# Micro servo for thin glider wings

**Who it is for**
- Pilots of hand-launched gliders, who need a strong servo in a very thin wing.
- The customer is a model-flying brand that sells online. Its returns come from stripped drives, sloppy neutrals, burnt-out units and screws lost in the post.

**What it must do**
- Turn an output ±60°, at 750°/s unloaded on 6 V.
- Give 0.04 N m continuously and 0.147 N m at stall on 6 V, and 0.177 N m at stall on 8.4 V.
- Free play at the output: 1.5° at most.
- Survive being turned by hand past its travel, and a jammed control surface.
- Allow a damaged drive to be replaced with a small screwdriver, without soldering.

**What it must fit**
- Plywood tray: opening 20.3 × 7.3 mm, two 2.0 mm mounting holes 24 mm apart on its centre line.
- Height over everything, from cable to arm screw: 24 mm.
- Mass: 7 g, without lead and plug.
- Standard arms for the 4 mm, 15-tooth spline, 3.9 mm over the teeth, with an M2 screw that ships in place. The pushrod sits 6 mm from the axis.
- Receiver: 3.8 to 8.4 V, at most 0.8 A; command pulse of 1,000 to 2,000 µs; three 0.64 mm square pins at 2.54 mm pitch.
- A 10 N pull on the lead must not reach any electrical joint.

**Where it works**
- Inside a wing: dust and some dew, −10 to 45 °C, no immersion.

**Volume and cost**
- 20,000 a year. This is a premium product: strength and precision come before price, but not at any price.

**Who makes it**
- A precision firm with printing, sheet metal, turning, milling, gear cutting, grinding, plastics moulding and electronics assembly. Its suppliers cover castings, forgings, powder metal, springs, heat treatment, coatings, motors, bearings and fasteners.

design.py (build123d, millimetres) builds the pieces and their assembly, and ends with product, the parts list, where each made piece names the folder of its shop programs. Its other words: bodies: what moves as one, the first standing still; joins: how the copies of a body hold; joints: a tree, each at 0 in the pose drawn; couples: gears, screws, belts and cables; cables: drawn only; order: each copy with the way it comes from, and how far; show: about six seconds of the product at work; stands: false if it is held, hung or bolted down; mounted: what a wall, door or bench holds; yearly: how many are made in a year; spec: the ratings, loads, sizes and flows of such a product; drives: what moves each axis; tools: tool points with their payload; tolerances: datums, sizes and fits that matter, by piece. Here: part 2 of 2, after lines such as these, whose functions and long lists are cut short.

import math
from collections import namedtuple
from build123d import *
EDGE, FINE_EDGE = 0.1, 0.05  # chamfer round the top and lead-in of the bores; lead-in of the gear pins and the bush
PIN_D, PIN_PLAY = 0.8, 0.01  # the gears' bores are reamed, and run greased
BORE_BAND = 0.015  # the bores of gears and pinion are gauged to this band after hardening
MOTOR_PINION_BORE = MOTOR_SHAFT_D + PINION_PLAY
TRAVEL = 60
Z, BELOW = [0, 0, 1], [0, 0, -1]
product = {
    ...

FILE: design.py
    "order": [
        {"put": ["Middle frame-1"]},
        {"put": ["Short pin-1", "Long pin-1", "Dowel-1", "Dowel-2"], "from": Z, "travel": 5},
        {"put": ["Bearing inner ring-1", "Bearing outer ring-1"], "from": Z, "travel": 7},
        {"put": ["Motor can-1", "Motor magnet-1", "Motor cap-1", "Motor rotor-1"], "from": BELOW, "travel": 10},
        {"put": ["Motor pinion-1"], "from": Z, "travel": 6},  # slipped onto the shaft's flat, flush with its end
        # Pins, shims, teeth, faces and the bush are coated with a synthetic lithium grease, NLGI 1, -40 to 120 C, 30 mg in all.
        # It also keeps rust from the gears, and seals the journal.
        {"put": ["Shim-1", "Shim-2"], "from": Z, "travel": 6},
        *[{"put": [f"Gear {letter}-1"], "from": Z, "travel": 6} for letter in "ABCD"],
        {"put": ["Shim-3", "Shim-4"], "from": Z, "travel": 3},
        {"put": ["Output shaft-1"], "from": Z, "travel": 9},  # with its lug in the bay
        {"group": "cover", "steps": [
            {"put": ["Gear cover-1"]},
            {"put": ["Bush-1"], "from": BELOW, "travel": 5}]},
        {"put": ["@cover"], "from": Z, "travel": 8},
        {"put": ["Potentiometer-1", "Potentiometer rotor-1"], "from": BELOW, "travel": 10},  # centred by the shaft while its adhesive sets
        {"put": ["Control board-1"], "from": BELOW, "travel": 6},  # the motor's wires are soldered, and tacked to the can with adhesive
        {"put": ["Strain relief-1"], "from": BELOW, "travel": 6},  # it comes on the lead, which is soldered to the board
        {"group": "shell", "steps": [
            {"put": ["Bottom shell-1"]},
            {"put": ["Insulating film-1"], "from": Z, "travel": 5}]},
        {"put": ["@shell"], "from": BELOW, "travel": 8},  # the lead runs freely through the slot, and then draws the strain relief into it
        {"put": ["Plug housing-1", "Plug contact-1", "Plug contact-2", "Plug contact-3"], "from": Z, "travel": 5},  # the crimped contacts latch in
        {"put": ["Case screw-1", "Case screw-2", "Case screw-3", "Case screw-4"], "from": Z, "travel": 13},
        {"put": ["Arm screw-1"], "from": Z, "travel": 4},  # run in loosely; it clamps the arm that the user fits
        {"put": ["Window label-1"], "from": [0, -1, 0], "travel": 5},
        {"put": ["Window label-2"], "from": [0, 1, 0], "travel": 5},
        {"put": ["Case seal-1"], "from": [-1, 0, 0], "travel": 6},
    ],
    "show": [{"move": {"output": angle}, "seconds": seconds} for angle, seconds in ((TRAVEL, 1), (-TRAVEL, 2), (TRAVEL / 2, 1.5), (-TRAVEL / 4, 1), (0, 0.5))],
    "tolerances": {
        **{f"Gear {letter}": {"features": [{"at": [0, 0, EDGE], "d": PIN_D + PIN_PLAY, "size": [0, BORE_BAND]}]} for letter in "ABCD"},
        "Motor pinion": {"features": [{"at": [0, 0, EDGE], "d": MOTOR_PINION_BORE, "size": [0, BORE_BAND]}]},
    },
    "stands": False,
    "mounted": ["Middle frame-1"],
    "spec": {
        "grams": 6, "volts": 6, "watts": 1.3,
        "loads": [{"joint": "output", "newton_metres": 0.177}],  # stalled at 8.4 V, under the controller's cap
    },
}
